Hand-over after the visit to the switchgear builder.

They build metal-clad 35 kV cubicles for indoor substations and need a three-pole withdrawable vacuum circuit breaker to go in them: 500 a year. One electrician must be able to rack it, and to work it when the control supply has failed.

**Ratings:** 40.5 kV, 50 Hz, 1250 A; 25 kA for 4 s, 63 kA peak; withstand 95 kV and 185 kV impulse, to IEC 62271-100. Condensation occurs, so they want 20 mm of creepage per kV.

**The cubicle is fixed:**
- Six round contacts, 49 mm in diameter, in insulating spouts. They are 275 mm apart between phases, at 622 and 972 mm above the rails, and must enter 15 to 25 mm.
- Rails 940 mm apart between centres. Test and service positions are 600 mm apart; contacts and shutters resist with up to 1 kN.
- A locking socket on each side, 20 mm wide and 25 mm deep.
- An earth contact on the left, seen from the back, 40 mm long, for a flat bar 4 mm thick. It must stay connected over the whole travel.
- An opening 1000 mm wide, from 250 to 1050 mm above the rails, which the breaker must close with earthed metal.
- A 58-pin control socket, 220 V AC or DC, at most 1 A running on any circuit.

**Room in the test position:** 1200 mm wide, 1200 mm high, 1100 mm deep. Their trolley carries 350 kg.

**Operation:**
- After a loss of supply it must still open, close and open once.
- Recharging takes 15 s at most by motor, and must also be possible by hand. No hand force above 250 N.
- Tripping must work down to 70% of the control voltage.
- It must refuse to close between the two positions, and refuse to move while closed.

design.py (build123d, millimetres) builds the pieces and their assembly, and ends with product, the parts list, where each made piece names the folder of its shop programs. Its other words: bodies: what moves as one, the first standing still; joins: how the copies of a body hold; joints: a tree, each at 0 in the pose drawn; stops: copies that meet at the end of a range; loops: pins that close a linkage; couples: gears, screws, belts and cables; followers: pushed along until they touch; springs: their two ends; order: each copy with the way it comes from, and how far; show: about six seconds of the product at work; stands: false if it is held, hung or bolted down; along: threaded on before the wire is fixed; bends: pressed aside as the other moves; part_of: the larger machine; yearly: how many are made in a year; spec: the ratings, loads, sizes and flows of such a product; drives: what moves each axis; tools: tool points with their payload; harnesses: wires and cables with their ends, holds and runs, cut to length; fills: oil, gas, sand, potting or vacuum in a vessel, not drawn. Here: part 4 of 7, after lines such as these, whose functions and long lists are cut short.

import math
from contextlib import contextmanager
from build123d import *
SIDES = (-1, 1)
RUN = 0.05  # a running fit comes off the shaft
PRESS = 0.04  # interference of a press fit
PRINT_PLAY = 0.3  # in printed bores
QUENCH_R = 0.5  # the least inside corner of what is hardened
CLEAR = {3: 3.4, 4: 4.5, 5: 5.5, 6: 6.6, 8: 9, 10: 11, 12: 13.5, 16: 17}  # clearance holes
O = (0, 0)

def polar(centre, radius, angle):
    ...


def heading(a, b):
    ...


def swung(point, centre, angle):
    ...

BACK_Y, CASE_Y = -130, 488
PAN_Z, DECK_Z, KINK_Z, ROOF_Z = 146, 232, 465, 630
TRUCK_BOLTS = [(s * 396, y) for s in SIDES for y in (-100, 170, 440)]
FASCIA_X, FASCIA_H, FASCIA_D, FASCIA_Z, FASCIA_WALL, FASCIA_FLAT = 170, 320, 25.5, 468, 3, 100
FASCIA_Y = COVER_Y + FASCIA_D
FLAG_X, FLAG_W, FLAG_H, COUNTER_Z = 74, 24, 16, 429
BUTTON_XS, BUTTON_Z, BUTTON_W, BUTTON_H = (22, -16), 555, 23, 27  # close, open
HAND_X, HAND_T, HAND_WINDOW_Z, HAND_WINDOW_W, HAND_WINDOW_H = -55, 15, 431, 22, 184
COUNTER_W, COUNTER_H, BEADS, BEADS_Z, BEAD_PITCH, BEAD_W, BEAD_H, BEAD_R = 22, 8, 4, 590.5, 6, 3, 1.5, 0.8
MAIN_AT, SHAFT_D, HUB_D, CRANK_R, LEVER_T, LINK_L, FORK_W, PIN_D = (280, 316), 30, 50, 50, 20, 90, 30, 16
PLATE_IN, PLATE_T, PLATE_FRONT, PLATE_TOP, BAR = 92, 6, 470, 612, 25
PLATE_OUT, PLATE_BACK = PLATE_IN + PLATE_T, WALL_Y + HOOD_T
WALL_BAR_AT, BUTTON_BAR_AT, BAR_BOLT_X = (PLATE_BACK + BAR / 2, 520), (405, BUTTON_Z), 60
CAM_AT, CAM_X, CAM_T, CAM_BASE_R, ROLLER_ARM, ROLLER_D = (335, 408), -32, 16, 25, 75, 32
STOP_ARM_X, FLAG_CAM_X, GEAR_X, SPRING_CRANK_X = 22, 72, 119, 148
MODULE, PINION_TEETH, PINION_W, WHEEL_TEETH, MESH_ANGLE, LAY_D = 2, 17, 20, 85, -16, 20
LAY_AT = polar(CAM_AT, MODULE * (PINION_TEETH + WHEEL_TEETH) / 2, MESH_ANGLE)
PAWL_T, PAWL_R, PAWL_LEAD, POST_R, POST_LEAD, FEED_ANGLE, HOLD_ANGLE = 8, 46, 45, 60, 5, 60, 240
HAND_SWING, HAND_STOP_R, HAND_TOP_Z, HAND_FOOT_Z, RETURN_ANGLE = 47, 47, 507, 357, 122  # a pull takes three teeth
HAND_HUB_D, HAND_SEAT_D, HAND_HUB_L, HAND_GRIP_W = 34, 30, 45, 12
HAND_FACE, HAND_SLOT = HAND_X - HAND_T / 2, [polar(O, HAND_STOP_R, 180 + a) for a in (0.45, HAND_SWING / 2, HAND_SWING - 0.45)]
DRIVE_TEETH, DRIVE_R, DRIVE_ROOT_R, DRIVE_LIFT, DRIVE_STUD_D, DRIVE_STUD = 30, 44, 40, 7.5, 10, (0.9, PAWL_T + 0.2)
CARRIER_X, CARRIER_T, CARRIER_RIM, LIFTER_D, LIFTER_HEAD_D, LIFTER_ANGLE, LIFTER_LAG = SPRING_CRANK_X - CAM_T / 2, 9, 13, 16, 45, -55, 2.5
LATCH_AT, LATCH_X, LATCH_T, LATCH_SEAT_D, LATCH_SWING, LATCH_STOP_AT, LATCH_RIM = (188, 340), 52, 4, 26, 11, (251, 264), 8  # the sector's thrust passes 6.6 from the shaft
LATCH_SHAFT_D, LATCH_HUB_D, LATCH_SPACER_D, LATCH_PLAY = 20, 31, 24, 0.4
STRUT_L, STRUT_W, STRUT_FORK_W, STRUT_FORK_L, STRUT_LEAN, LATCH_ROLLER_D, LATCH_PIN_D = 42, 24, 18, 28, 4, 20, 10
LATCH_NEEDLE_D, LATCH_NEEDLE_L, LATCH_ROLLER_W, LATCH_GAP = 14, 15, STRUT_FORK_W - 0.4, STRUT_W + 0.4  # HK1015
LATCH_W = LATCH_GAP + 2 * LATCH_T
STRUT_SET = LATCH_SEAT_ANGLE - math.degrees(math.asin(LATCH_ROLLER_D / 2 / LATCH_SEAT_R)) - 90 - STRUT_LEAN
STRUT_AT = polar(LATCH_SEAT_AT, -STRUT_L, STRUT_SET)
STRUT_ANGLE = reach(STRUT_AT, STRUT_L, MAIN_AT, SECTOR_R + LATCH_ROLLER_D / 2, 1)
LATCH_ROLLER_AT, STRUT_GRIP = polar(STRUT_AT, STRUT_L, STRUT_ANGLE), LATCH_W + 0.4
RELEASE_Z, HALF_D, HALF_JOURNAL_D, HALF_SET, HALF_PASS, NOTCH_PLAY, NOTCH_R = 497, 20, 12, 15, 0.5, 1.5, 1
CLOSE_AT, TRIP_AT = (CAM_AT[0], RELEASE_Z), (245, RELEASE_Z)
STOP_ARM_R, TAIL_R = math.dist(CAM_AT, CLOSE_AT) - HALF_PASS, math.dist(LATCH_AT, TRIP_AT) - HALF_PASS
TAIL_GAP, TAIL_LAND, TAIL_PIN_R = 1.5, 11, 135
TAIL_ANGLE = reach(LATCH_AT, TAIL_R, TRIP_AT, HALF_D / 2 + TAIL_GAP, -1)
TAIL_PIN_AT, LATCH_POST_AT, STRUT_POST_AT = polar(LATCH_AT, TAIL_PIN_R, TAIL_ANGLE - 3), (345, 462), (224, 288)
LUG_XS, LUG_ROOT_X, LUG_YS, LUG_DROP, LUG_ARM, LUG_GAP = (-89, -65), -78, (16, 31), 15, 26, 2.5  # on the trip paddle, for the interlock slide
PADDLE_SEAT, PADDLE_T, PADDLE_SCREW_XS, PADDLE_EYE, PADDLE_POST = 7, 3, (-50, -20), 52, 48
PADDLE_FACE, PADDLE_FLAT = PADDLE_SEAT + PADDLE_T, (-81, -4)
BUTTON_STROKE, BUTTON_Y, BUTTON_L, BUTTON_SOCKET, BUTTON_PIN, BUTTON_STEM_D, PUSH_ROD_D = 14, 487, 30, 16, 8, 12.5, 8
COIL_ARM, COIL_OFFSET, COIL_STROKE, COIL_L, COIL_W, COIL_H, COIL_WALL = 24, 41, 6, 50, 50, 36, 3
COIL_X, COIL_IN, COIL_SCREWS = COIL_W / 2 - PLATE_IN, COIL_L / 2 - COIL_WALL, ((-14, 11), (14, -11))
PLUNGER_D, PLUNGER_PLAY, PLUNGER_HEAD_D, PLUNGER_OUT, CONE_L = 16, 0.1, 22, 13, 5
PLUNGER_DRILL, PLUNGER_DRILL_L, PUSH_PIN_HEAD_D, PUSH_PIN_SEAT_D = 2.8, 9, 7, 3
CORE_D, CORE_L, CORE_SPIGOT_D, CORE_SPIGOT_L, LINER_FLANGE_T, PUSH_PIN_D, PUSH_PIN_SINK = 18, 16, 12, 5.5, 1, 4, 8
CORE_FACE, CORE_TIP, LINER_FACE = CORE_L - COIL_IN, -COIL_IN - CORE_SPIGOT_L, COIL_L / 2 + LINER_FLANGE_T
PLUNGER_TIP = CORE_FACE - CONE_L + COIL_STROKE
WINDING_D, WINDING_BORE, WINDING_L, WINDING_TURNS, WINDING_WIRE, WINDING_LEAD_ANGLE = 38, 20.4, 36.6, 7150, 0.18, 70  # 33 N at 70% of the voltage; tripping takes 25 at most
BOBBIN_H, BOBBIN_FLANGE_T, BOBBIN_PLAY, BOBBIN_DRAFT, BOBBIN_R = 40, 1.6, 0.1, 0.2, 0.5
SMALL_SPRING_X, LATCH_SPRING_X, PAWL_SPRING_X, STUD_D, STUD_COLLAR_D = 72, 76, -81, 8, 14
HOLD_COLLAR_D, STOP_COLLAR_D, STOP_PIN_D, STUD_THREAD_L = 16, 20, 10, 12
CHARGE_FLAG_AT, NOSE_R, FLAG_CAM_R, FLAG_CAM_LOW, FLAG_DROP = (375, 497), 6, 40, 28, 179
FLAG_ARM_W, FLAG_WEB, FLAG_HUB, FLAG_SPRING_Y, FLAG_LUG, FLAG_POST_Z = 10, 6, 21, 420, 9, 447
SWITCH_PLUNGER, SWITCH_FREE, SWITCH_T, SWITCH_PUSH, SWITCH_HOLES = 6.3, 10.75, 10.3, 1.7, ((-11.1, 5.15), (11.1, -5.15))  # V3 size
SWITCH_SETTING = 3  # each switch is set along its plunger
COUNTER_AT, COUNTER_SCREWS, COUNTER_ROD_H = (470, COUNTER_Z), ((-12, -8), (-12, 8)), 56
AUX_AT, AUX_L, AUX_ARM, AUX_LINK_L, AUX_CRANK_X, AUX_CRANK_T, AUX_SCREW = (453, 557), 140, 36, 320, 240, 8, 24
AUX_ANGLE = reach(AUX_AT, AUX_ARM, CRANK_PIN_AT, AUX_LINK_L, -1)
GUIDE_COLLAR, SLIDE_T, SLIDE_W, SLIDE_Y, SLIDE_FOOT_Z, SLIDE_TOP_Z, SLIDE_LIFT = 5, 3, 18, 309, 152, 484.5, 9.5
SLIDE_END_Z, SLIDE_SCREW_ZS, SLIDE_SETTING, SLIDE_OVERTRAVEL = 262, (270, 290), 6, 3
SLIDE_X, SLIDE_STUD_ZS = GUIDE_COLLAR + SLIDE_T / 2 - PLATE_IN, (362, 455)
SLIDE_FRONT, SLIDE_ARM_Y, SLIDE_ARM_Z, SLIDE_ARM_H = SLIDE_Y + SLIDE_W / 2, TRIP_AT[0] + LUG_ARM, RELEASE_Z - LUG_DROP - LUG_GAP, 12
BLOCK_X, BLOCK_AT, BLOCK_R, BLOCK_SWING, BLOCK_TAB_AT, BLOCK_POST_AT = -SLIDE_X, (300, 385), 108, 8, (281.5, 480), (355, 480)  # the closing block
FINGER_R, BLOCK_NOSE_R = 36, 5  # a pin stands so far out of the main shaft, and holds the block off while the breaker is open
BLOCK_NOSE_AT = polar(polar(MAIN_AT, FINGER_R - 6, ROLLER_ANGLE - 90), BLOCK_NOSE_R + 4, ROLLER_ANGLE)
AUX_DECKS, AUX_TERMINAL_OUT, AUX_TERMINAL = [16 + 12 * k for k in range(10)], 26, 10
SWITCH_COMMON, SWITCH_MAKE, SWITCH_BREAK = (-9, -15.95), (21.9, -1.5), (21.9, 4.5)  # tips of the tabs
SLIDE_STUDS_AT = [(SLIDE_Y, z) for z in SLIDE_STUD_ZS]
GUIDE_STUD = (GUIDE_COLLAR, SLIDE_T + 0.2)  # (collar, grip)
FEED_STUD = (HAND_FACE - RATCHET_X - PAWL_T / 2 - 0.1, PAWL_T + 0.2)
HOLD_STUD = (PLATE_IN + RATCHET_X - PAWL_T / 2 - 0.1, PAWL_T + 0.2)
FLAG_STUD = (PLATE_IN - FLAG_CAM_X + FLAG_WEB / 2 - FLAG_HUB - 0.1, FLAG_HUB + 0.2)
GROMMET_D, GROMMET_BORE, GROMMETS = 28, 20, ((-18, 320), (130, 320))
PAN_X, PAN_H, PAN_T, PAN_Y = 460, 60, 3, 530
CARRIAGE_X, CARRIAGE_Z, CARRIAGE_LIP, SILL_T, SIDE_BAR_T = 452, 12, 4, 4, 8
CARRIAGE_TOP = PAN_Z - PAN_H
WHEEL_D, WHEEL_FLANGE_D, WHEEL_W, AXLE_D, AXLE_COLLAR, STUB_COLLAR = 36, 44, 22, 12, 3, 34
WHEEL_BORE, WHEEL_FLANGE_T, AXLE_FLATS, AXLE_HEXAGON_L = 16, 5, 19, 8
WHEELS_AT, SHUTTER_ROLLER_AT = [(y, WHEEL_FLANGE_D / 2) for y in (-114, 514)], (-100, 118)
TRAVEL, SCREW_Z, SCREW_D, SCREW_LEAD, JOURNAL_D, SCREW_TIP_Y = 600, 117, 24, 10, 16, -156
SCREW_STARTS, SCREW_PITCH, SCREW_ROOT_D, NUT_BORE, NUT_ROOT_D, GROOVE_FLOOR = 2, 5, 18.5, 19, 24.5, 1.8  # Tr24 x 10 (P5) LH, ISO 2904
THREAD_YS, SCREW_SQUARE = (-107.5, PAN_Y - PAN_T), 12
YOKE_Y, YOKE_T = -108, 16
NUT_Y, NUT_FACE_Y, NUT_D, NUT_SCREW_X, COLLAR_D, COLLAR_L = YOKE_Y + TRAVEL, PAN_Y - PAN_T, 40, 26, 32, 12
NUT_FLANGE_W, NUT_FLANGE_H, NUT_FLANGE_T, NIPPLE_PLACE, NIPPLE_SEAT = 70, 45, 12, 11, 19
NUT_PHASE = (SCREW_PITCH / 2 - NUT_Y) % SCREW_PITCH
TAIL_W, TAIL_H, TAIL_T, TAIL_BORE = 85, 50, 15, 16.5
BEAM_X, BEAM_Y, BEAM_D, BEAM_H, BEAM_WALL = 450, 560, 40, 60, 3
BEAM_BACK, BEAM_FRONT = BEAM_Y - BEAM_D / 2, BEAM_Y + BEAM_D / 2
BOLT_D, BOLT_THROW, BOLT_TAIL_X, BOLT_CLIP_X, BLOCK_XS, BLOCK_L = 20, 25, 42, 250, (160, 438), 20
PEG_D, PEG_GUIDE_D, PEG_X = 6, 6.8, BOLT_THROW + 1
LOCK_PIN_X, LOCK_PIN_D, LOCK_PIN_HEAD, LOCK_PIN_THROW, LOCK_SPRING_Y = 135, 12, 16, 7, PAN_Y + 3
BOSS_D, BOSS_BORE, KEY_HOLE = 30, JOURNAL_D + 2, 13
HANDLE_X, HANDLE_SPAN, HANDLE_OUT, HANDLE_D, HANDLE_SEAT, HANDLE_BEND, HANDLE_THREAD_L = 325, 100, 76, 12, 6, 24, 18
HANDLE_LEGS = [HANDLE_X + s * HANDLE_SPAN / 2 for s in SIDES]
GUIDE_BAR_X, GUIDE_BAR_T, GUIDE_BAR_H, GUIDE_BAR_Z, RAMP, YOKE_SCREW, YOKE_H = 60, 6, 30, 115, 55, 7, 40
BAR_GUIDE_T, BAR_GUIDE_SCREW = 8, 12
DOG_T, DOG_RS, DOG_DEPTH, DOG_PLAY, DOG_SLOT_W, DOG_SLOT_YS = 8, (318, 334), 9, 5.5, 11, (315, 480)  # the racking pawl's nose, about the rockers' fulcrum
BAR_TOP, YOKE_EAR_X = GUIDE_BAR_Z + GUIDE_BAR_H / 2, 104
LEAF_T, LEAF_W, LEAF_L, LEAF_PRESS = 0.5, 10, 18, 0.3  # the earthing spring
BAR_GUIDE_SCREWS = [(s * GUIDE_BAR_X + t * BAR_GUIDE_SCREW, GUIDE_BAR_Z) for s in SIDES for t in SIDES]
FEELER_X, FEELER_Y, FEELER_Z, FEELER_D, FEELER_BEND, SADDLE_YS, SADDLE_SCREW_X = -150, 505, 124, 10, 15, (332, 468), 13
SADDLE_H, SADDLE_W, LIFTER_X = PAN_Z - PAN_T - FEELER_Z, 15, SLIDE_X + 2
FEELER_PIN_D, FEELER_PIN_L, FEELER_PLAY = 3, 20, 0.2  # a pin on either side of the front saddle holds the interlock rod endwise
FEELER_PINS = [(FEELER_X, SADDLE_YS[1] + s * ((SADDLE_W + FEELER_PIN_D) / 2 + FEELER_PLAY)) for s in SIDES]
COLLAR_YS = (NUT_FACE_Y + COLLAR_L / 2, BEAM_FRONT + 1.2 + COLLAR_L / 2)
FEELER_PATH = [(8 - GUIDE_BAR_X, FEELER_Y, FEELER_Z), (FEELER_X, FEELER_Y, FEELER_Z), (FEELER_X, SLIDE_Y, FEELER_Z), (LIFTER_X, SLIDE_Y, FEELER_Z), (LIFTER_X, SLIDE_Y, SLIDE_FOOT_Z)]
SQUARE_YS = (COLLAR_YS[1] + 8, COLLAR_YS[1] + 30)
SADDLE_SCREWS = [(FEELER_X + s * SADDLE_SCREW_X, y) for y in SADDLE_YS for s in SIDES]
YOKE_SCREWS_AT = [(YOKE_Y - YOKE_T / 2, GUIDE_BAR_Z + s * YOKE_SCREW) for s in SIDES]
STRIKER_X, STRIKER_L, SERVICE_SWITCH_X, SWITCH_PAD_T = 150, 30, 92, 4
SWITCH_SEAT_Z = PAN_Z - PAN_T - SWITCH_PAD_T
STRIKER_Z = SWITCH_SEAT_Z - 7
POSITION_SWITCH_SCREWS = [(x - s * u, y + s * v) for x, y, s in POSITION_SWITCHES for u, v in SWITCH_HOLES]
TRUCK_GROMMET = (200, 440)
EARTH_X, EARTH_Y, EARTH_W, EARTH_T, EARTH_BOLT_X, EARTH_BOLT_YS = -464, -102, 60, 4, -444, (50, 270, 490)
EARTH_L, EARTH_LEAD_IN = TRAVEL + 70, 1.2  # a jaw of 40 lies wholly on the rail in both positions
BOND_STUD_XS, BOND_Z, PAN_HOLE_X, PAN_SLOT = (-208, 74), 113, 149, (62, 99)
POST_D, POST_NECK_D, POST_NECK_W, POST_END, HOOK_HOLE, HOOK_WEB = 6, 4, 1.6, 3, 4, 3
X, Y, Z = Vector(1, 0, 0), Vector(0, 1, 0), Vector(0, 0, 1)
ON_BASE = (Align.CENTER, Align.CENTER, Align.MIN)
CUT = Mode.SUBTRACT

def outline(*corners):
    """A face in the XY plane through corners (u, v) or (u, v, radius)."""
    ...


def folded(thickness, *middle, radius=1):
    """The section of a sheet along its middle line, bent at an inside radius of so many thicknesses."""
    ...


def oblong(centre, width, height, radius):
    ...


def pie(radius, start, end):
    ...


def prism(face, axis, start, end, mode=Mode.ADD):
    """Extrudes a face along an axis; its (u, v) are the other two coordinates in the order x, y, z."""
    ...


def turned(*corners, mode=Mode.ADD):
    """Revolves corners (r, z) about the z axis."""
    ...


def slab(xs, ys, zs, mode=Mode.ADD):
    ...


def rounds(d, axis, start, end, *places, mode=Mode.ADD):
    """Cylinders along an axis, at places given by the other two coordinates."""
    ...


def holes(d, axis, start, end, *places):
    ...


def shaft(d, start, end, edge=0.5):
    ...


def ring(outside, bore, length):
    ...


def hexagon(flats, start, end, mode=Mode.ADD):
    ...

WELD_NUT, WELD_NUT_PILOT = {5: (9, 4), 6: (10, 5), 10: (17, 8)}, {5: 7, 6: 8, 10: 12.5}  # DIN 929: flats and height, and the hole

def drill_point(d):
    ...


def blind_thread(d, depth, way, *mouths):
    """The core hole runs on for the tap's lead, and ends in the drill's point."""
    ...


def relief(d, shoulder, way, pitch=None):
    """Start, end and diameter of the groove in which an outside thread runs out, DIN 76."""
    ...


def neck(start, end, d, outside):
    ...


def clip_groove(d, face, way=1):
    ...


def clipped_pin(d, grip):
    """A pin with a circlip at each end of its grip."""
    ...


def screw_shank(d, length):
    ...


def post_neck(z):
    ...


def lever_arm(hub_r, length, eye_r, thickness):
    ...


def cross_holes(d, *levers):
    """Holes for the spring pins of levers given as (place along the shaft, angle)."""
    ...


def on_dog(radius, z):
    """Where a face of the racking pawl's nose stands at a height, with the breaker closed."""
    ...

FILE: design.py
def make_hand_lever():
    half, front, top, foot = HAND_T / 2, FASCIA_Y - 1.5 - LAY_AT[0], HAND_TOP_Z - LAY_AT[1], HAND_FOOT_Z - LAY_AT[1]
    with BuildPart() as lever:
        rounds(48, "z", -half, half)
        prism(pie(POST_R + 8, 55, 150), "z", -half, half)
        prism(pie(HAND_STOP_R + 12, 140, 195 + HAND_SWING), "z", -half, half)
        prism(outline((0, -12), (front, foot, 16), (front, top, 5), (front - HAND_GRIP_W, top, 5), (front - HAND_GRIP_W, -5, 6), (0, 14)), "z", -half, half)
        holes(HAND_SEAT_D, "z", -half, half)
        holes(STUD_D, "z", -half, half, polar(O, PAWL_R, FEED_ANGLE + PAWL_LEAD))
        holes(POST_D, "z", -half, half, polar(O, POST_R, FEED_ANGLE + POST_LEAD), polar(O, POST_R, RETURN_ANGLE))
        with BuildSketch():
            SlotArc(Edge.make_three_point_arc(*HAND_SLOT), STOP_PIN_D + 0.8)
        extrude(amount=half, both=True, mode=CUT)
    return lever.part


def make_lever_hub():
    """It carries the hand lever on two bushes."""
    with BuildPart() as hub:
        shaft(HAND_SEAT_D + 1.5 * PRESS, 0, HAND_HUB_L)
        rounds(HAND_HUB_D, "z", HAND_T, HAND_HUB_L)
        holes(LAY_D + 3, "z", 0, HAND_HUB_L)
    return hub.part


def stud(collar, grip, seat=PLATE_T, d=STUD_D):
    """A pivot that is pressed into a plate at z = 0."""
    with BuildPart() as part:
        shaft(d + PRESS, -seat, min(collar, 1))
        rounds(STUD_COLLAR_D, "z", 0, collar)
        shaft(d - RUN, 0, collar + grip + 3)
        clip_groove(d, collar + grip)
    return part.part


def make_drive_pawl_stud():
    return stud(*DRIVE_STUD, CARRIER_T, DRIVE_STUD_D)


def make_guide_stud():
    return stud(*GUIDE_STUD)


def make_feed_pawl_stud():
    return stud(*FEED_STUD, HAND_T - 1)


def make_holding_pawl_stud():
    """A screw from behind the plate clamps its foot, z = 0."""
    with BuildPart() as part:
        rounds(HOLD_COLLAR_D, "z", 0, HOLD_STUD[0])
        shaft(STUD_D - RUN, 1, sum(HOLD_STUD) + 3)
        clip_groove(STUD_D, sum(HOLD_STUD))
        blind_thread(6, STUD_THREAD_L, Z, O)
    return part.part


def make_lever_stop():
    """It is clamped like the holding pawl's stud, and its pin stands in the hand lever's slot."""
    collar = HAND_FACE + PLATE_IN - 0.5
    with BuildPart() as part:
        rounds(STOP_COLLAR_D, "z", 0, collar)
        shaft(STOP_PIN_D, 1, collar + HAND_T - 3)
        blind_thread(6, STUD_THREAD_L, Z, O)
    return part.part


def make_flag_stud():
    return stud(*FLAG_STUD)


# ---- Latches and releases
def make_latch_shaft():
    """It is plain between the plates, where the 4 kN of the closed breaker bend it by 150 MPa."""
    return clipped_pin(LATCH_SHAFT_D, 2 * PLATE_OUT)


def make_latch_spacer():
    return ring(LATCH_SPACER_D, LATCH_SPACER_D - 3, PLATE_IN + LATCH_X - LATCH_W / 2 - LATCH_PLAY)


def make_latch_stop():
    return clipped_pin(PIN_D, 2 * PLATE_OUT)


def make_latch_plate():
    """Two of them make the latch, which resets as soon as the breaker is open. The land on its tail keeps the half-shaft turned until then."""
    strut, stop, post = ((y - LATCH_AT[0], z - LATCH_AT[1]) for y, z in (STRUT_AT, LATCH_STOP_AT, TAIL_PIN_AT))
    half, heel = LATCH_T / 2, TAIL_ANGLE - TAIL_LAND
    slots = {LATCH_PIN_D + 0.6: [polar(strut, STRUT_L, a) for a in (STRUT_SET + 0.4, STRUT_SET + 10, STRUT_ANGLE + 4)],
             PIN_D + 0.6: [polar(O, math.hypot(*stop), heading(O, stop) - a) for a in (0.19, LATCH_SWING / 2, LATCH_SWING - 0.19)]}
    with BuildPart() as plate:
        prism(outline((-16, -6), (34, -91), (73, -63), (36, -4, 12), (72, 12), (62, 48), (58, 62, 20), polar(O, TAIL_R + 2, heel), polar(O, TAIL_R + 2, TAIL_ANGLE), polar(O, TAIL_R - 8, TAIL_ANGLE), (-15, 7)), "z", -half, half)
        rounds(2 * TAIL_R, "z", -half, half, mode=Mode.INTERSECT)
        rounds(LATCH_SEAT_D + 11, "z", -half, half)
        for rim, mode in ((LATCH_RIM, Mode.ADD), (0, CUT)):
            with BuildSketch():
                for width, arc in slots.items():
                    SlotArc(Edge.make_three_point_arc(*arc), width + 2 * rim)
            extrude(amount=half, both=True, mode=mode)
        holes(LATCH_SEAT_D, "z", -half, half)
        holes(LATCH_PIN_D, "z", -half, half, strut)
        holes(POST_D, "z", -half, half, post)
    return plate.part


def make_latch_strut():
    """It is light enough to snap in behind the sector while the cam dwells; its lean then keeps it down in the latch's slots."""
    with BuildPart() as strut:
        lever_arm(9, STRUT_L, 9, STRUT_W)
        slab((STRUT_L - STRUT_FORK_L, STRUT_L + 20), (-20, 20), (-STRUT_FORK_W / 2, STRUT_FORK_W / 2), CUT)
        holes(LATCH_PIN_D, "z", -STRUT_W, STRUT_W, O, (STRUT_L, 0))
    return strut.part


def make_strut_pin():
    return clipped_pin(LATCH_PIN_D, STRUT_GRIP)


def make_roller_pin():
    """Its thin end takes the strut's spring."""
    plain, hook = make_strut_pin(), LATCH_SPRING_X - LATCH_X
    with BuildPart() as pin:
        add(plain)
        shaft(POST_D, 0, hook + POST_END)
        neck(*post_neck(hook), POST_D + 1)
    return pin.part


def make_latch_hub():
    """Its nose reaches to the right plate, and the spacer from it to the left one."""
    with BuildPart() as hub:
        shaft(LATCH_SEAT_D + PRESS, -LATCH_W / 2, LATCH_W / 2, 0.3)
        rounds(LATCH_HUB_D, "z", -LATCH_GAP / 2, LATCH_GAP / 2)
        rounds(LATCH_SEAT_D - 1, "z", 0, PLATE_IN - LATCH_X - LATCH_PLAY)
        holes(LATCH_SHAFT_D, "z", -PLATE_IN, PLATE_IN)
    return hub.part


def make_latch_roller():
    return ring(LATCH_ROLLER_D, LATCH_NEEDLE_D - PRESS / 2, LATCH_ROLLER_W)


def half_shaft(at, pivot, x, width):
    """Milled to its centre where the stop arm or the latch's tail passes."""
    face = heading(at, pivot) - HALF_SET
    shaft(HALF_JOURNAL_D - RUN, -PLATE_OUT, PLATE_OUT)
    shaft(HALF_D, 1.2 - PLATE_IN, PLATE_IN - 1.2)
    fillet(edges(Select.NEW).filter_by(GeomType.CIRCLE), 2 * QUENCH_R)
    notch = Rot(0, 0, face) * (Plane.XZ * oblong((HALF_D / 2, x), HALF_D, width + 2 * NOTCH_PLAY, NOTCH_R))
    extrude(notch, amount=HALF_D, both=True, mode=CUT)
    prism(oblong((PADDLE_SEAT + HALF_D / 2, sum(PADDLE_FLAT) / 2), HALF_D, PADDLE_FLAT[1] - PADDLE_FLAT[0], NOTCH_R), "y", -HALF_D, HALF_D, CUT)
    holes(5, "x", -HALF_D, HALF_D, *[(0, z) for z in PADDLE_SCREW_XS])


def make_closing_half_shaft():
    with BuildPart() as half:
        half_shaft(CLOSE_AT, CAM_AT, STOP_ARM_X, CAM_T)
        holes(6, "x", -HALF_D, HALF_D, (0, SLIDE_X), (0, BLOCK_X))
    return half.part


def make_trip_half_shaft():
    with BuildPart() as half:
        half_shaft(TRIP_AT, LATCH_AT, LATCH_X, LATCH_W)
    return half.part


def paddle(finger_x, *side):
    """The spring pulls its left finger and the button pushes its right one."""
    top, edge = BUTTON_Z - RELEASE_Z + 9, PADDLE_EYE + HOOK_WEB / 2
    with BuildPart() as plate:
        prism(outline((-80, -7, 2), (-5, -7, 2), *side, (finger_x + 8, top, 3), (finger_x - 8, top, 3), (finger_x - 8, 32, 4),
                      (-65, 32, 4), (-65, edge, 3), (-80, edge, 3)), "y", PADDLE_SEAT, PADDLE_FACE)
        holes(CLEAR[5], "y", 0, PADDLE_FACE, *[(x, 0) for x in PADDLE_SCREW_XS])
        holes(HOOK_HOLE, "y", 0, PADDLE_FACE, (-SMALL_SPRING_X, edge - HOOK_WEB - HOOK_HOLE / 2))
    return plate.part


def make_closing_paddle():
    return paddle(BUTTON_XS[0], (-5, 14, 2), (BUTTON_XS[0] + 8, 14, 4))


def make_trip_paddle():
    """Its lug is bent on assembly to set the gap to the interlock slide."""
    plate, web, lug = paddle(BUTTON_XS[1]), PADDLE_FACE - PADDLE_T / 2, PADDLE_T / 2 - LUG_DROP
    with BuildPart() as trip:
        add(plate)
        prism(folded(PADDLE_T, (web, 0), (web, lug), (LUG_YS[0] + 4, lug)), "x", LUG_ROOT_X, LUG_XS[1])
        slab(LUG_XS, LUG_YS, (-LUG_DROP, PADDLE_T - LUG_DROP))
    return trip.part


def push_rod(at):
    """z = 0 on its circlip, which rests behind the button bar."""
    shoulder, r = BUTTON_BAR_AT[0] - BAR / 2, (PUSH_ROD_D - RUN) / 2
    tip, end = at[0] + PADDLE_FACE - shoulder, BUTTON_Y + BUTTON_SOCKET - shoulder
    with BuildPart() as rod:
        turned((0, tip), (r, tip, r - 0.3), (r, end - 0.5), (r - 0.5, end), (0, end))
        clip_groove(PUSH_ROD_D, 0, -1)
        cross_holes(3, (BUTTON_Y + BUTTON_PIN - shoulder, 0))
    return rod.part


def make_closing_push_rod():
    return push_rod(CLOSE_AT)


def make_trip_push_rod():
    return push_rod(TRIP_AT)


def make_button():
    """Its stem guides the spring, and meets the button bar at the end of the stroke."""
    stem = BUTTON_BAR_AT[0] + BAR / 2 + BUTTON_STROKE - BUTTON_Y
    with BuildPart() as button:
        prism(oblong(O, BUTTON_W, BUTTON_H, 2), "z", 0, BUTTON_L)
        fillet(button.edges().group_by(Axis.Z)[-1], 1)
        rounds(BUTTON_STEM_D, "z", stem, 0)
        holes(PUSH_ROD_D + PRINT_PLAY, "z", stem, BUTTON_SOCKET)
        cross_holes(3, (BUTTON_PIN, 0))
    return button.part


def make_coil_body():
    """The release magnet's yoke, a slice of rectangular tube. All pieces of the magnet have z = 0 in its middle, and it pushes toward -z."""
    with BuildPart() as yoke:
        prism(oblong(O, COIL_W, COIL_L, 2 * COIL_WALL), "y", -COIL_H / 2, COIL_H / 2)
        prism(oblong(O, COIL_W - 2 * COIL_WALL, 2 * COIL_IN, COIL_WALL), "y", -COIL_H / 2, COIL_H / 2, CUT)
        holes(CORE_SPIGOT_D, "z", -COIL_L / 2, 0)
        holes(CORE_D, "z", 0, COIL_L / 2)
        holes(3, "x", -COIL_W / 2, 0, *[(-v, u) for u, v in COIL_SCREWS])
    return yoke.part


def make_coil_bobbin():
    """The flats on its flanges key it in the yoke."""
    flat, top = COIL_W / 2 - COIL_WALL - 2 * BOBBIN_PLAY, BOBBIN_H / 2
    bore, middle, half, end = CORE_D / 2 + BOBBIN_PLAY, (WINDING_L + BOBBIN_FLANGE_T) / 2, BOBBIN_FLANGE_T / 2, COIL_IN - BOBBIN_PLAY
    with BuildPart() as bobbin:
        for s in SIDES:
            prism(outline(*[(t * x, s * middle + t * (half - BOBBIN_DRAFT * abs(x) / top)) for t in SIDES for x in (-flat, 0, flat)]), "y", -top, top)
        prism(outline(*[(s * u, s * v, *r) for s in SIDES for u, v, *r in ((flat, top - 0.5, 6), (0, top), (-flat, top - 0.5, 6))]), "z", -end, end, Mode.INTERSECT)
        rounds(WINDING_BORE, "z", -end, end)
        fillet(edges(Select.NEW), BOBBIN_R)
        turned((0, -end), (bore + BOBBIN_DRAFT, -end), (bore, 0), (bore + BOBBIN_DRAFT, end), (0, end), mode=CUT)
    return bobbin.part


def make_coil_winding():
    with BuildPart() as winding:
        rounds(WINDING_D, "z", -WINDING_L / 2, WINDING_L / 2)
        holes(WINDING_BORE, "z", -WINDING_L, WINDING_L)
        fillet(edges(Select.NEW), BOBBIN_R)
    return winding.part


def make_coil_core():
    """Its hollow cone raises the pull at the start of the stroke: 33 N at 70% of the voltage."""
    with BuildPart() as core:
        shaft(CORE_SPIGOT_D - RUN, CORE_TIP, CORE_FACE, 0.3)
        rounds(CORE_D - PLUNGER_PLAY, "z", -COIL_IN, CORE_FACE)
        turned((0, CORE_FACE - CONE_L), (PLUNGER_D / 2 - CONE_L, CORE_FACE - CONE_L), (PLUNGER_D / 2, CORE_FACE), (0, CORE_FACE), mode=CUT)
        holes(PLUNGER_D - 2 * CONE_L, "z", -COIL_IN, CORE_FACE)
        holes(PUSH_PIN_D + 0.2, "z", CORE_TIP, CORE_FACE)
        clip_groove(CORE_SPIGOT_D, -COIL_L / 2, -1)
    return core.part


def make_coil_liner():
    """It keeps the plunger off the iron."""
    with BuildPart() as liner:
        shaft(CORE_D + PRESS, CORE_FACE + 0.5, LINER_FACE, 0.3)
        rounds(PLUNGER_HEAD_D, "z", COIL_L / 2, LINER_FACE)
        holes(PLUNGER_D, "z", CORE_FACE, LINER_FACE)
    return liner.part


def make_coil_plunger():
    r, head, floor = (PLUNGER_D - PLUNGER_PLAY) / 2, LINER_FACE + PLUNGER_OUT, PLUNGER_TIP + PLUNGER_DRILL_L
    with BuildPart() as plunger:
        turned((0, PLUNGER_TIP), (PLUNGER_D / 2 - CONE_L, PLUNGER_TIP), (r, PLUNGER_TIP + CONE_L - PLUNGER_PLAY / 2), (r, head), (0, head))
        rounds(PLUNGER_HEAD_D, "z", head, head + 2)
        holes(PUSH_PIN_SEAT_D, "z", PLUNGER_TIP, PLUNGER_TIP + PUSH_PIN_SINK)
        turned(O, (PLUNGER_DRILL / 2, 0), (PLUNGER_DRILL / 2, floor), (0, floor + drill_point(PLUNGER_DRILL)), mode=CUT)  # the drill runs on past the reamer
    return plunger.part


def make_push_pin():
    """Its head pushes the paddle, and is the plunger's back stop."""
    tip = PADDLE_FACE - COIL_OFFSET
    with BuildPart() as pin:
        turned((0, tip), (PUSH_PIN_HEAD_D / 2, tip, 2.5), (PUSH_PIN_HEAD_D / 2, CORE_TIP), (0, CORE_TIP))
        rounds(PUSH_PIN_D, "z", CORE_TIP, PLUNGER_TIP)
        shaft(PUSH_PIN_SEAT_D + PRESS / 2, CORE_TIP, PLUNGER_TIP + PUSH_PIN_SINK, 0.3)
    return pin.part


def make_interlock_slide():
    """It is lifted between the two positions. Its top then blocks the closing half-shaft, and its arm holds the trip half-shaft turned."""
    half, back, under = SLIDE_T / 2, SLIDE_FRONT - SLIDE_W, SLIDE_ARM_Z - SLIDE_ARM_H
    with BuildPart() as slide:
        prism(outline((back, SLIDE_END_Z, 2), (SLIDE_FRONT, SLIDE_END_Z, 2), (SLIDE_FRONT, SLIDE_TOP_Z, 2), (back, SLIDE_TOP_Z, 2), (back, SLIDE_ARM_Z, 1),
                      (SLIDE_ARM_Y, SLIDE_ARM_Z, 0.5), (SLIDE_ARM_Y, under, 2), (back, under, 4)), "x", SLIDE_X - half, SLIDE_X + half)
        with BuildSketch(Plane.YZ.offset(SLIDE_X)):
            with Locations(*[(y, z - (SLIDE_LIFT + SLIDE_OVERTRAVEL) / 2) for y, z in SLIDE_STUDS_AT]):
                SlotCenterToCenter(SLIDE_LIFT + SLIDE_OVERTRAVEL - 0.2, STUD_D + 0.2, rotation=90)
        extrude(amount=half, both=True, mode=CUT)
        holes(4, "x", SLIDE_X - half, SLIDE_X + half, *[(SLIDE_Y, z) for z in SLIDE_SCREW_ZS])
    return slide.part

def make_slide_foot():
    """With the truck fitted and in the test position, it is let down onto the interlock rod and clamped."""
    face, top = SLIDE_X + SLIDE_T / 2, SLIDE_SCREW_ZS[1] + 10
    with BuildPart() as foot:
        prism(oblong((SLIDE_Y, (SLIDE_FOOT_Z + top) / 2), SLIDE_W, top - SLIDE_FOOT_Z, 2), "x", face, face + SLIDE_T)
        with BuildSketch(Plane.YZ.offset(face)):
            with Locations(*[(SLIDE_Y, z) for z in SLIDE_SCREW_ZS]):
                SlotCenterToCenter(SLIDE_SETTING, CLEAR[4], rotation=90)
        extrude(amount=SLIDE_T, mode=CUT)
    return foot.part


def make_closing_block():
    """Unless the breaker is open, its spring swings its head under the pin of the closing half-shaft, as soon as that has come back: neither button nor coil can then let the springs go."""
    (y, z), (tab, web), half = BLOCK_AT, BLOCK_TAB_AT, SLIDE_T / 2
    faces, back, heel = (BLOCK_X - half, BLOCK_X + half), tab + 3 * half, swung(MAIN_AT, BLOCK_AT, BLOCK_SWING)[0] + SHAFT_D / 2
    with BuildPart() as block:
        prism(outline((heel, BLOCK_NOSE_AT[1]), (heel + 6, BLOCK_NOSE_AT[1] - 2), (heel + 13, MAIN_AT[1], 20), (heel + 13, z - 45, 20), (y + 10, z, 20), (y, z + BLOCK_R + 1),
                      (back, z + BLOCK_R + 1), (back, z, 20), (heel, z - 45, 20)), "x", *faces)
        rounds(2 * BLOCK_R, "x", *faces, BLOCK_AT, mode=Mode.INTERSECT)
        rounds(2 * BLOCK_NOSE_R, "x", *faces, BLOCK_NOSE_AT)
        prism(folded(SLIDE_T, (BLOCK_X, back + 4), (BLOCK_X, tab), (LATCH_SPRING_X - 5, tab)), "z", web - 8.5, web + HOOK_WEB / 2)
        holes(STUD_D, "x", *faces, BLOCK_AT)
        holes(HOOK_HOLE, "y", tab - half, tab + half, (LATCH_SPRING_X, web - (HOOK_WEB + HOOK_HOLE) / 2))
    return block.part


# ---- Indicators and switches
def make_charge_flag():
    """z = 0 in the middle of its web."""
    half, arm, web, lug = FLAG_WEB / 2, FLAG_ARM_W / 2, HOOK_WEB / 2, FLAG_SPRING_Y - CHARGE_FLAG_AT[0]
    nose = (CAM_AT[0] + FLAG_CAM_R + NOSE_R - CHARGE_FLAG_AT[0], CAM_AT[1] - CHARGE_FLAG_AT[1])
    face, middle = FASCIA_Y - 6 - CHARGE_FLAG_AT[0], FLAG_X - FLAG_CAM_X
    with BuildPart() as flag:
        prism(pie(face, -4.5, 12.5), "z", middle - 14, middle + 14)
        holes(2 * face - 5, "z", -20, 20)
        slab((0, face - 1), (-arm, arm), (-half, half))
        slab((0, 36), (-arm, arm), (-half, FLAG_HUB - half))
        rounds(15, "z", -half, FLAG_HUB - half)
        prism(outline((-arm, 0), (nose[0] + 11, nose[1] + arm, 2), (nose[0], nose[1] + arm), (nose[0], nose[1] - arm), (nose[0] + 23, nose[1] - arm, 5), (arm + 8, 0)), "z", -half, half)
        rounds(2 * NOSE_R, "z", -half, half, nose)
        holes(STUD_D + PRINT_PLAY, "z", -half, FLAG_HUB)
        slab((lug - web, lug + web), (-FLAG_LUG - web, 0), (-half, half))  # the spring's lug
        slab((lug - web, lug + web), (web - FLAG_LUG, -arm), (-1, 1), CUT)
    return flag.part


def make_switch_body():
    with BuildPart() as body:
        prism(oblong(O, 27.8, 15.9, 1), "z", 0, SWITCH_T)
        holes(3.1, "z", 0, SWITCH_T, *SWITCH_HOLES)
        holes(3.4, "y", 2, 8, (SWITCH_PLUNGER, SWITCH_T / 2))
        tab = (SWITCH_T / 2 - 2.4, SWITCH_T / 2 + 2.4)
        slab((SWITCH_COMMON[0] - 0.25, SWITCH_COMMON[0] + 0.25), (SWITCH_COMMON[1], -7), tab)
        for x, y in (SWITCH_MAKE, SWITCH_BREAK):
            slab((13, x), (y - 0.25, y + 0.25), tab)
    return body.part


def make_switch_plunger():
    with BuildPart() as plunger:
        with Locations(Location((SWITCH_PLUNGER, SWITCH_FREE, SWITCH_T / 2), (90, 0, 0))):
            Cylinder(1.6, 6, align=ON_BASE)
        fillet(plunger.edges().group_by(Axis.Y)[-1], 1)
    return plunger.part


def make_switch_pad():
    with BuildPart() as pad:
        prism(oblong(O, 34, 22, 2), "z", -SWITCH_PAD_T, 0)
        holes(CLEAR[3], "z", -SWITCH_PAD_T, 0, *SWITCH_HOLES)
    return pad.part


def make_counter_body():
    side, front = PLATE_IN - FLAG_CAM_X, FASCIA_Y - FASCIA_WALL - 1 - COUNTER_AT[0]
    with BuildPart() as body:
        prism(oblong((FLAG_X - FLAG_CAM_X, 0), 2 * (PLATE_IN - FLAG_X), 28, 1), "y", -20, front)
        prism(oblong((FLAG_X - FLAG_CAM_X, 0), COUNTER_W, COUNTER_H, 1), "y", front - 1, front, CUT)
        holes(5.2, "z", -12, 14)
        holes(4, "x", side - 8, side, *COUNTER_SCREWS)
    return body.part


def make_counter_rod():
    with BuildPart() as rod:
        turned((0, -4), (2.5, -4), (2.5, COUNTER_ROD_H, 2), (0, COUNTER_ROD_H))
    return rod.part


def make_aux_switch_body():
    with BuildPart() as body:
        prism(oblong(O, 44, 62, 6), "z", 0, AUX_L)
        for z in AUX_DECKS:
            slab((-AUX_TERMINAL_OUT, AUX_TERMINAL_OUT), (-18, 18), (z - 3, z + 3))
        for s in SIDES:
            holes(3.4, "x", s * (AUX_TERMINAL_OUT - 9), s * AUX_TERMINAL_OUT, *[(t * AUX_TERMINAL, z) for t in SIDES for z in AUX_DECKS])
        holes(10.2, "z", 0, AUX_L)
        holes(5, "z", 0, 9, (0, -AUX_SCREW), (0, AUX_SCREW))
    return body.part


def make_aux_switch_shaft():
    with BuildPart() as rotor:
        shaft(10, FLAG_X - 13, AUX_CRANK_X + AUX_CRANK_T + 1)
        cross_holes(3, (FLAG_X, 0), (AUX_CRANK_X + AUX_CRANK_T / 2, AUX_ANGLE))
    return rotor.part


def make_status_drum():
    face = FASCIA_Y - 10 - AUX_AT[0]
    with BuildPart() as drum:
        prism(pie(face, -56, 11), "z", -13, 13)
        holes(2 * face - 5, "z", -10, 13)
        rounds(20, "z", -13, 8)
        holes(10 + PRINT_PLAY, "z", -13, 13)
        cross_holes(3, O)
    return drum.part


def make_aux_crank():
    with BuildPart() as crank:
        lever_arm(10, AUX_ARM, 8, AUX_CRANK_T)
        holes(10, "z", -AUX_CRANK_T, AUX_CRANK_T)
        holes(STUD_D, "z", -AUX_CRANK_T, AUX_CRANK_T, (AUX_ARM, 0))
        cross_holes(3, O)
    return crank.part


def make_aux_link():
    with BuildPart() as link:
        lever_arm(9, AUX_LINK_L, 9, SLIDE_T)
        holes(STUD_D, "z", -SLIDE_T, SLIDE_T, O, (AUX_LINK_L, 0))
    return link.part


# ---- Truck, drawn in the product's frame
def make_truck_pan():
    half, under, corner = PAN_T / 2, PAN_Z - PAN_T, 2 * PAN_T
    rear, front, top = (BACK_Y, BACK_Y + PAN_T), (PAN_Y - PAN_T, PAN_Y), PAN_Z - half
    with BuildPart() as pan:
        prism(folded(PAN_T, (BACK_Y + half, CARRIAGE_TOP), (BACK_Y + half, top), (PAN_Y - half, top), (PAN_Y - half, CARRIAGE_TOP)), "x", corner - PAN_X, PAN_X - corner)
        prism(folded(PAN_T, (half - PAN_X, CARRIAGE_TOP), (half - PAN_X, top), (PAN_X - half, top), (PAN_X - half, CARRIAGE_TOP)), "y", BACK_Y + corner, PAN_Y - corner)
        holes(AXLE_D + 0.2, "x", -PAN_X, PAN_X, SHUTTER_ROLLER_AT)
        holes(JOURNAL_D + 4, "y", *rear, (0, SCREW_Z))
        holes(12, "y", *rear, *[(s * PAN_HOLE_X, BOND_Z) for s in SIDES])
        holes(WELD_NUT_PILOT[6], "y", *rear, *[(x, BOND_Z) for x in BOND_STUD_XS])
        prism(oblong(PAN_SLOT, 28, 8, 3.9), "y", *rear, CUT)
        holes(COLLAR_D + 2, "y", *front, (0, SCREW_Z))
        holes(CLEAR[8], "y", *front, *[(s * NUT_SCREW_X, SCREW_Z) for s in SIDES])
        holes(8, "y", *front, (STRIKER_X, STRIKER_Z))
        for s in SIDES:
            prism(oblong((s * GUIDE_BAR_X, GUIDE_BAR_Z), GUIDE_BAR_T + 3, GUIDE_BAR_H + 3, 1.5), "y", *front, CUT)
        holes(CLEAR[5], "y", *front, *BAR_GUIDE_SCREWS)
        holes(CLEAR[10], "z", under, PAN_Z, *TRUCK_BOLTS)
        holes(CLEAR[8], "z", under, PAN_Z, *[(EARTH_BOLT_X, y) for y in EARTH_BOLT_YS])
        holes(WELD_NUT_PILOT[6], "z", under, PAN_Z, *SADDLE_SCREWS)
        with BuildSketch(Plane.XY.offset(under)):
            with Locations(*POSITION_SWITCH_SCREWS):
                SlotCenterToCenter(SWITCH_SETTING, CLEAR[3], rotation=90)
        extrude(amount=PAN_T, mode=CUT)
        prism(oblong((LIFTER_X - 7, SLIDE_Y), 32, 14, 6), "z", under, PAN_Z, CUT)
        holes(GROMMET_D, "z", under, PAN_Z, TRUCK_GROMMET)
        prism(oblong((GUIDE_BAR_X, sum(DOG_SLOT_YS) / 2), DOG_SLOT_W + 2, DOG_SLOT_YS[1] - DOG_SLOT_YS[0], 3), "z", under, PAN_Z, CUT)
    return pan.part


def make_carriage_sill():
    """Its outer face is y = 0."""
    half = SILL_T / 2
    with BuildPart() as sill:
        prism(folded(SILL_T, (half, CARRIAGE_Z), (half, CARRIAGE_TOP - half), (24, CARRIAGE_TOP - half)), "x", SIDE_BAR_T - CARRIAGE_X, CARRIAGE_X - SIDE_BAR_T)
    return sill.part


def make_carriage_bar():
    rear, front = BACK_Y - CARRIAGE_LIP, PAN_Y + CARRIAGE_LIP
    with BuildPart() as bar:
        prism(outline((rear, CARRIAGE_Z - 4, 2), (front, CARRIAGE_Z - 4, 2), (front, CARRIAGE_TOP, 2 * SILL_T), (rear, CARRIAGE_TOP, 2 * SILL_T)), "x", -SIDE_BAR_T / 2, SIDE_BAR_T / 2)
        holes(AXLE_D + 0.2, "x", -SIDE_BAR_T, SIDE_BAR_T, *WHEELS_AT)
    return bar.part


def make_wheel():
    r = WHEEL_BORE / 2
    with BuildPart() as wheel:
        turned((r, 0), (WHEEL_FLANGE_D / 2, 0, 1), (WHEEL_FLANGE_D / 2, WHEEL_FLANGE_T, 1), (WHEEL_D / 2, WHEEL_FLANGE_T + 1, 1), (WHEEL_D / 2, WHEEL_W, 1.5), (r + 0.5, WHEEL_W), (r, WHEEL_W - 1))
    return wheel.part


def make_shutter_roller():
    """The lever of the cubicle's shutter runs between its flanges."""
    with BuildPart() as roller:
        shaft(WHEEL_FLANGE_D, 0, WHEEL_W, 1)
        neck(WHEEL_FLANGE_T, WHEEL_W - WHEEL_FLANGE_T, WHEEL_D, WHEEL_FLANGE_D)
        turned(O, (WHEEL_BORE / 2, 0), (WHEEL_BORE / 2, WHEEL_W - 1), (WHEEL_BORE / 2 + 0.5, WHEEL_W), (0, WHEEL_W), mode=CUT)
    return roller.part


def axle_relief(wall):
    return relief(AXLE_D, min(3 - wall, 0), -1)


def axle(collar, wall):
    end = collar + WHEEL_W + 0.2
    with BuildPart() as part:
        shaft(AXLE_D, -wall - 14, 1.2, 1.2)
        neck(*axle_relief(wall), AXLE_D + 1)
        hexagon(AXLE_FLATS, 0, min(collar, AXLE_HEXAGON_L))
        rounds(18, "z", 0, collar)
        shaft(AXLE_D - RUN, 1, end + 3.5)
        clip_groove(AXLE_D, end)
    return part.part


def make_wheel_axle():
    return axle(AXLE_COLLAR, SIDE_BAR_T)


def make_roller_axle():
    return axle(STUB_COLLAR, PAN_T)


def make_earthing_rail():
    """It slides in the cubicle's earthing contact over the whole travel."""
    first, last = EARTH_BOLT_YS[0] - 25, EARTH_BOLT_YS[-1] + 25
    outside, inside = EARTH_X - EARTH_W / 2, EARTH_X + EARTH_W / 2
    with BuildPart() as rail:
        prism(outline((outside, EARTH_Y), (-PAN_X, EARTH_Y), (-PAN_X, first - 26), (inside, first, 2), (inside, last, 2),
                      (-PAN_X, last + 20), (-PAN_X, EARTH_Y + EARTH_L, 2), (outside, EARTH_Y + EARTH_L, 5)), "z", PAN_Z, PAN_Z + EARTH_T)
        chamfer(edges().filter_by(Axis.X).group_by(Axis.Y)[0], EARTH_LEAD_IN)
        holes(CLEAR[8], "z", PAN_Z, PAN_Z + EARTH_T, *[(EARTH_BOLT_X, y) for y in EARTH_BOLT_YS])
    return rail.part


def make_tail_block():
    """The tail of the racking screw rests in it in the test position."""
    with BuildPart() as block:
        prism(oblong((0, 12), TAIL_W, TAIL_H, 2), "z", 0, TAIL_T)
        turned(O, (TAIL_BORE / 2 + 2, 0), (TAIL_BORE / 2, 2), (TAIL_BORE / 2, TAIL_T), (0, TAIL_T), mode=CUT)
    return block.part


def thread_grooves(root_d, crest_d, start, end, phase):
    """Both starts of the left-hand trapezoidal thread; a groove crosses the x axis at z = phase."""
    root, mouth = root_d / 2, crest_d / 2 + math.copysign(0.3, crest_d - root_d)
    narrow, wide = GROOVE_FLOOR / 2, GROOVE_FLOOR / 2 + abs(mouth - root) * math.tan(math.radians(15))
    section = Plane.XZ * outline((root, -narrow), (mouth, -wide), (mouth, wide), (root, narrow))
    turn = Solid.sweep(section, Edge.make_helix(SCREW_LEAD, SCREW_LEAD, root, lefthand=True), is_frenet=True)
    with Locations(*[(0, 0, phase + k * SCREW_PITCH) for k in range(math.floor((start - phase) / SCREW_PITCH) - SCREW_STARTS, math.ceil((end - phase) / SCREW_PITCH) + 1)]):
        add(turn, mode=CUT, clean=False)


def racking_screw_blank():
    """Its square takes the crank, which racks the breaker in when it is turned clockwise; z is the product's y."""
    with BuildPart() as blank:
        shaft(JOURNAL_D - RUN, SCREW_TIP_Y, NUT_FACE_Y, 1.5)
        rounds(JOURNAL_D - RUN, "z", NUT_Y, SQUARE_YS[0])
        shaft(SCREW_D, *THREAD_YS, 3)
        slab(*[(-SCREW_SQUARE / 2, SCREW_SQUARE / 2)] * 2, SQUARE_YS)
        neck(*SQUARE_YS, JOURNAL_D - 0.8, SCREW_D)
        cross_holes(5, *[(y, 0) for y in COLLAR_YS])
        cross_holes(PEG_D + 1, (BEAM_Y, 90))
    return blank.part


def make_racking_screw():
    blank = racking_screw_blank()
    with BuildPart() as screw:
        add(blank)
        thread_grooves(SCREW_ROOT_D, SCREW_D, *THREAD_YS, 0)
    return screw.part


def make_screw_collar():
    with BuildPart() as collar:
        shaft(COLLAR_D, -COLLAR_L / 2, COLLAR_L / 2)
        holes(JOURNAL_D, "z", -COLLAR_L, COLLAR_L)
        cross_holes(5, O)
    return collar.part


def racking_nut_blank():
    length = NUT_FACE_Y - NUT_Y
    with BuildPart() as blank:
        shaft(NUT_D, 0, length)
        slab((-NUT_FLANGE_W / 2, NUT_FLANGE_W / 2), (-NUT_FLANGE_H / 2, NUT_FLANGE_H / 2), (length - NUT_FLANGE_T, length))
        holes(NUT_BORE, "z", 0, length)
        holes(8, "z", length - NUT_FLANGE_T, length, *[(s * NUT_SCREW_X, 0) for s in SIDES])
        holes(10, "y", NIPPLE_SEAT, NUT_D, (0, NIPPLE_PLACE))
        holes(6, "y", 0, NUT_D, (0, NIPPLE_PLACE))
    return blank.part


def make_racking_nut():
    blank = racking_nut_blank()
    with BuildPart() as nut:
        add(blank)
        thread_grooves(NUT_ROOT_D, NUT_BORE, 0, NUT_FACE_Y - NUT_Y, NUT_PHASE)
    return nut.part


def make_grease_nipple():
    with BuildPart() as nipple:
        hexagon(7, 0, 3)
        turned((0, 3), (2.4, 3), (2.4, 6), (3.4, 7.5, 1), (2, 10), (0, 10))
        screw_shank(6, 5.5)
    return nipple.part


def notched_bar(*notches):
    foot = BAR_TOP - GUIDE_BAR_H
    with BuildPart() as bar:
        prism(outline((YOKE_Y - YOKE_T, foot), (BEAM_BACK, foot), (BEAM_BACK, BAR_TOP), *notches, (YOKE_Y - YOKE_T, BAR_TOP)), "x", -GUIDE_BAR_T / 2, GUIDE_BAR_T / 2)
        holes(CLEAR[6], "x", -GUIDE_BAR_T, GUIDE_BAR_T, *YOKE_SCREWS_AT)
    return bar.part


def make_guide_bar():
    """The interlock rod drops into its two notches, so that the breaker can be closed in the test and the service position only."""
    apex = FEELER_Z - FEELER_D / 2 / math.cos(math.radians(RAMP))
    half = (BAR_TOP - apex) / math.tan(math.radians(RAMP))
    return notched_bar(*[c for y in (FEELER_Y, FEELER_Y - TRAVEL) for c in ((y + half, BAR_TOP, 5), (y, apex, 2), (y - half, BAR_TOP, 5))])


def make_locking_bar():
    """The right guide bar. The rear wall of its notch is undercut, so that its lip meets the racking pawl."""
    rear, front, floor = on_dog(DOG_RS[0], BAR_TOP)[0] - DOG_PLAY, on_dog(DOG_RS[1], BAR_TOP)[0] + DOG_PLAY, BAR_TOP - DOG_DEPTH - 4
    return notched_bar((front, BAR_TOP, 2), (front, floor, 2), (rear - 4, floor, 2), (rear, BAR_TOP, 2))


def make_yoke():
    """Its ear reaches over the locking bar and presses the service switch."""
    half, foot = GUIDE_BAR_X - GUIDE_BAR_T / 2, GUIDE_BAR_Z - GUIDE_BAR_H / 2
    with BuildPart() as yoke:
        slab((-half, half), (YOKE_Y - YOKE_T, YOKE_Y), (foot, foot + YOKE_H))
        slab((0, YOKE_EAR_X), (YOKE_Y - YOKE_T, YOKE_Y), (BAR_TOP + 1, SWITCH_SEAT_Z - 1))
        holes(BOSS_BORE, "y", YOKE_Y - YOKE_T, YOKE_Y, (0, SCREW_Z))
        for s in SIDES:
            blind_thread(6, 12, -s * X, *[(s * half, *at) for at in YOKE_SCREWS_AT])
    return yoke.part


def make_bar_guide():
    """A guide bar slides through it; it lies behind the front of the pan."""
    with BuildPart() as guide:
        prism(oblong(O, 40, 40, 3), "z", 0, BAR_GUIDE_T)
        prism(oblong(O, GUIDE_BAR_T + 0.4, GUIDE_BAR_H + 0.4, 0.2), "z", 0, BAR_GUIDE_T, CUT)
        holes(CLEAR[5], "z", 0, BAR_GUIDE_T, (-BAR_GUIDE_SCREW, 0), (BAR_GUIDE_SCREW, 0))
    return guide.part


def make_earthing_spring():
    """It wipes the locking bar, and so earths the front beam and the handles over the whole travel."""
    seat, crown, screw = NUT_FACE_Y - BAR_GUIDE_T - LEAF_T / 2, GUIDE_BAR_X + (GUIDE_BAR_T + LEAF_T) / 2 - LEAF_PRESS, BAR_GUIDE_SCREWS[-1]
    with BuildPart() as leaf:
        prism(folded(LEAF_T, (screw[0] + 7, seat), (screw[0] - 6, seat), (crown, seat - LEAF_L), (crown + 2, seat - LEAF_L - 4), radius=2), "z", screw[1] - LEAF_W / 2, screw[1] + LEAF_W / 2)
        holes(CLEAR[5], "y", seat - LEAF_T, seat + LEAF_T, screw)
    return leaf.part


def make_interlock_rod():
    path = FilletPolyline(*FEELER_PATH, radius=FEELER_BEND)
    with BuildPart() as rod:
        with BuildSketch(Plane(path @ 0, z_dir=path % 0)):
            Circle(FEELER_D / 2)
        sweep(path=path)
        holes(FEELER_PIN_D, "z", FEELER_Z - FEELER_D, FEELER_Z + FEELER_D, *FEELER_PINS)
    return rod.part


def make_saddle_half():
    with BuildPart() as saddle:
        slab((-20, 20), (-SADDLE_W / 2, SADDLE_W / 2), (0, SADDLE_H))
        holes(FEELER_D + 0.2, "y", -8, 8)
        holes(CLEAR[6], "z", 0, SADDLE_H, (-SADDLE_SCREW_X, 0), (SADDLE_SCREW_X, 0))
    return saddle.part


def make_front_beam():
    legs, pins = [s * x for s in SIDES for x in HANDLE_LEGS], [(s * LOCK_PIN_X, SCREW_Z) for s in SIDES]
    with BuildPart() as beam:
        prism(oblong((BEAM_Y, SCREW_Z), BEAM_D, BEAM_H, 2 * BEAM_WALL), "x", -BEAM_X, BEAM_X)
        prism(oblong((BEAM_Y, SCREW_Z), BEAM_D - 2 * BEAM_WALL, BEAM_H - 2 * BEAM_WALL, BEAM_WALL), "x", -BEAM_X, BEAM_X, CUT)
        holes(BOSS_D, "y", BEAM_BACK, BEAM_FRONT, (0, SCREW_Z))
        holes(KEY_HOLE, "y", BEAM_BACK, BEAM_Y, *[(x, SCREW_Z) for x in legs])  # the handles' screws go in here
        holes(STUD_D + 0.2, "y", BEAM_BACK, BEAM_Y, *pins)
        holes(LOCK_PIN_D + 0.2, "y", BEAM_Y, BEAM_FRONT, *pins)
        holes(CLEAR[6], "z", SCREW_Z, SCREW_Z + BEAM_H, *[(s * x, BEAM_Y) for s in SIDES for x in BLOCK_XS])
        with BuildSketch(Plane.XZ.offset(-BEAM_FRONT)):
            with Locations(*[(x - math.copysign(BOLT_THROW / 2, x), SCREW_Z) for x in legs]):
                SlotCenterToCenter(BOLT_THROW - 0.2, HANDLE_D + 0.2)
        extrude(amount=BEAM_WALL, mode=CUT)
    return beam.part


def make_screw_boss():
    with BuildPart() as boss:
        rounds(BOSS_D - 0.1, "z", 0, BEAM_D)
        holes(BOSS_BORE, "z", 0, BEAM_D)
        cross_holes(PEG_GUIDE_D, (BEAM_D / 2, 90))  # it backs the pegs against the crank
    return boss.part
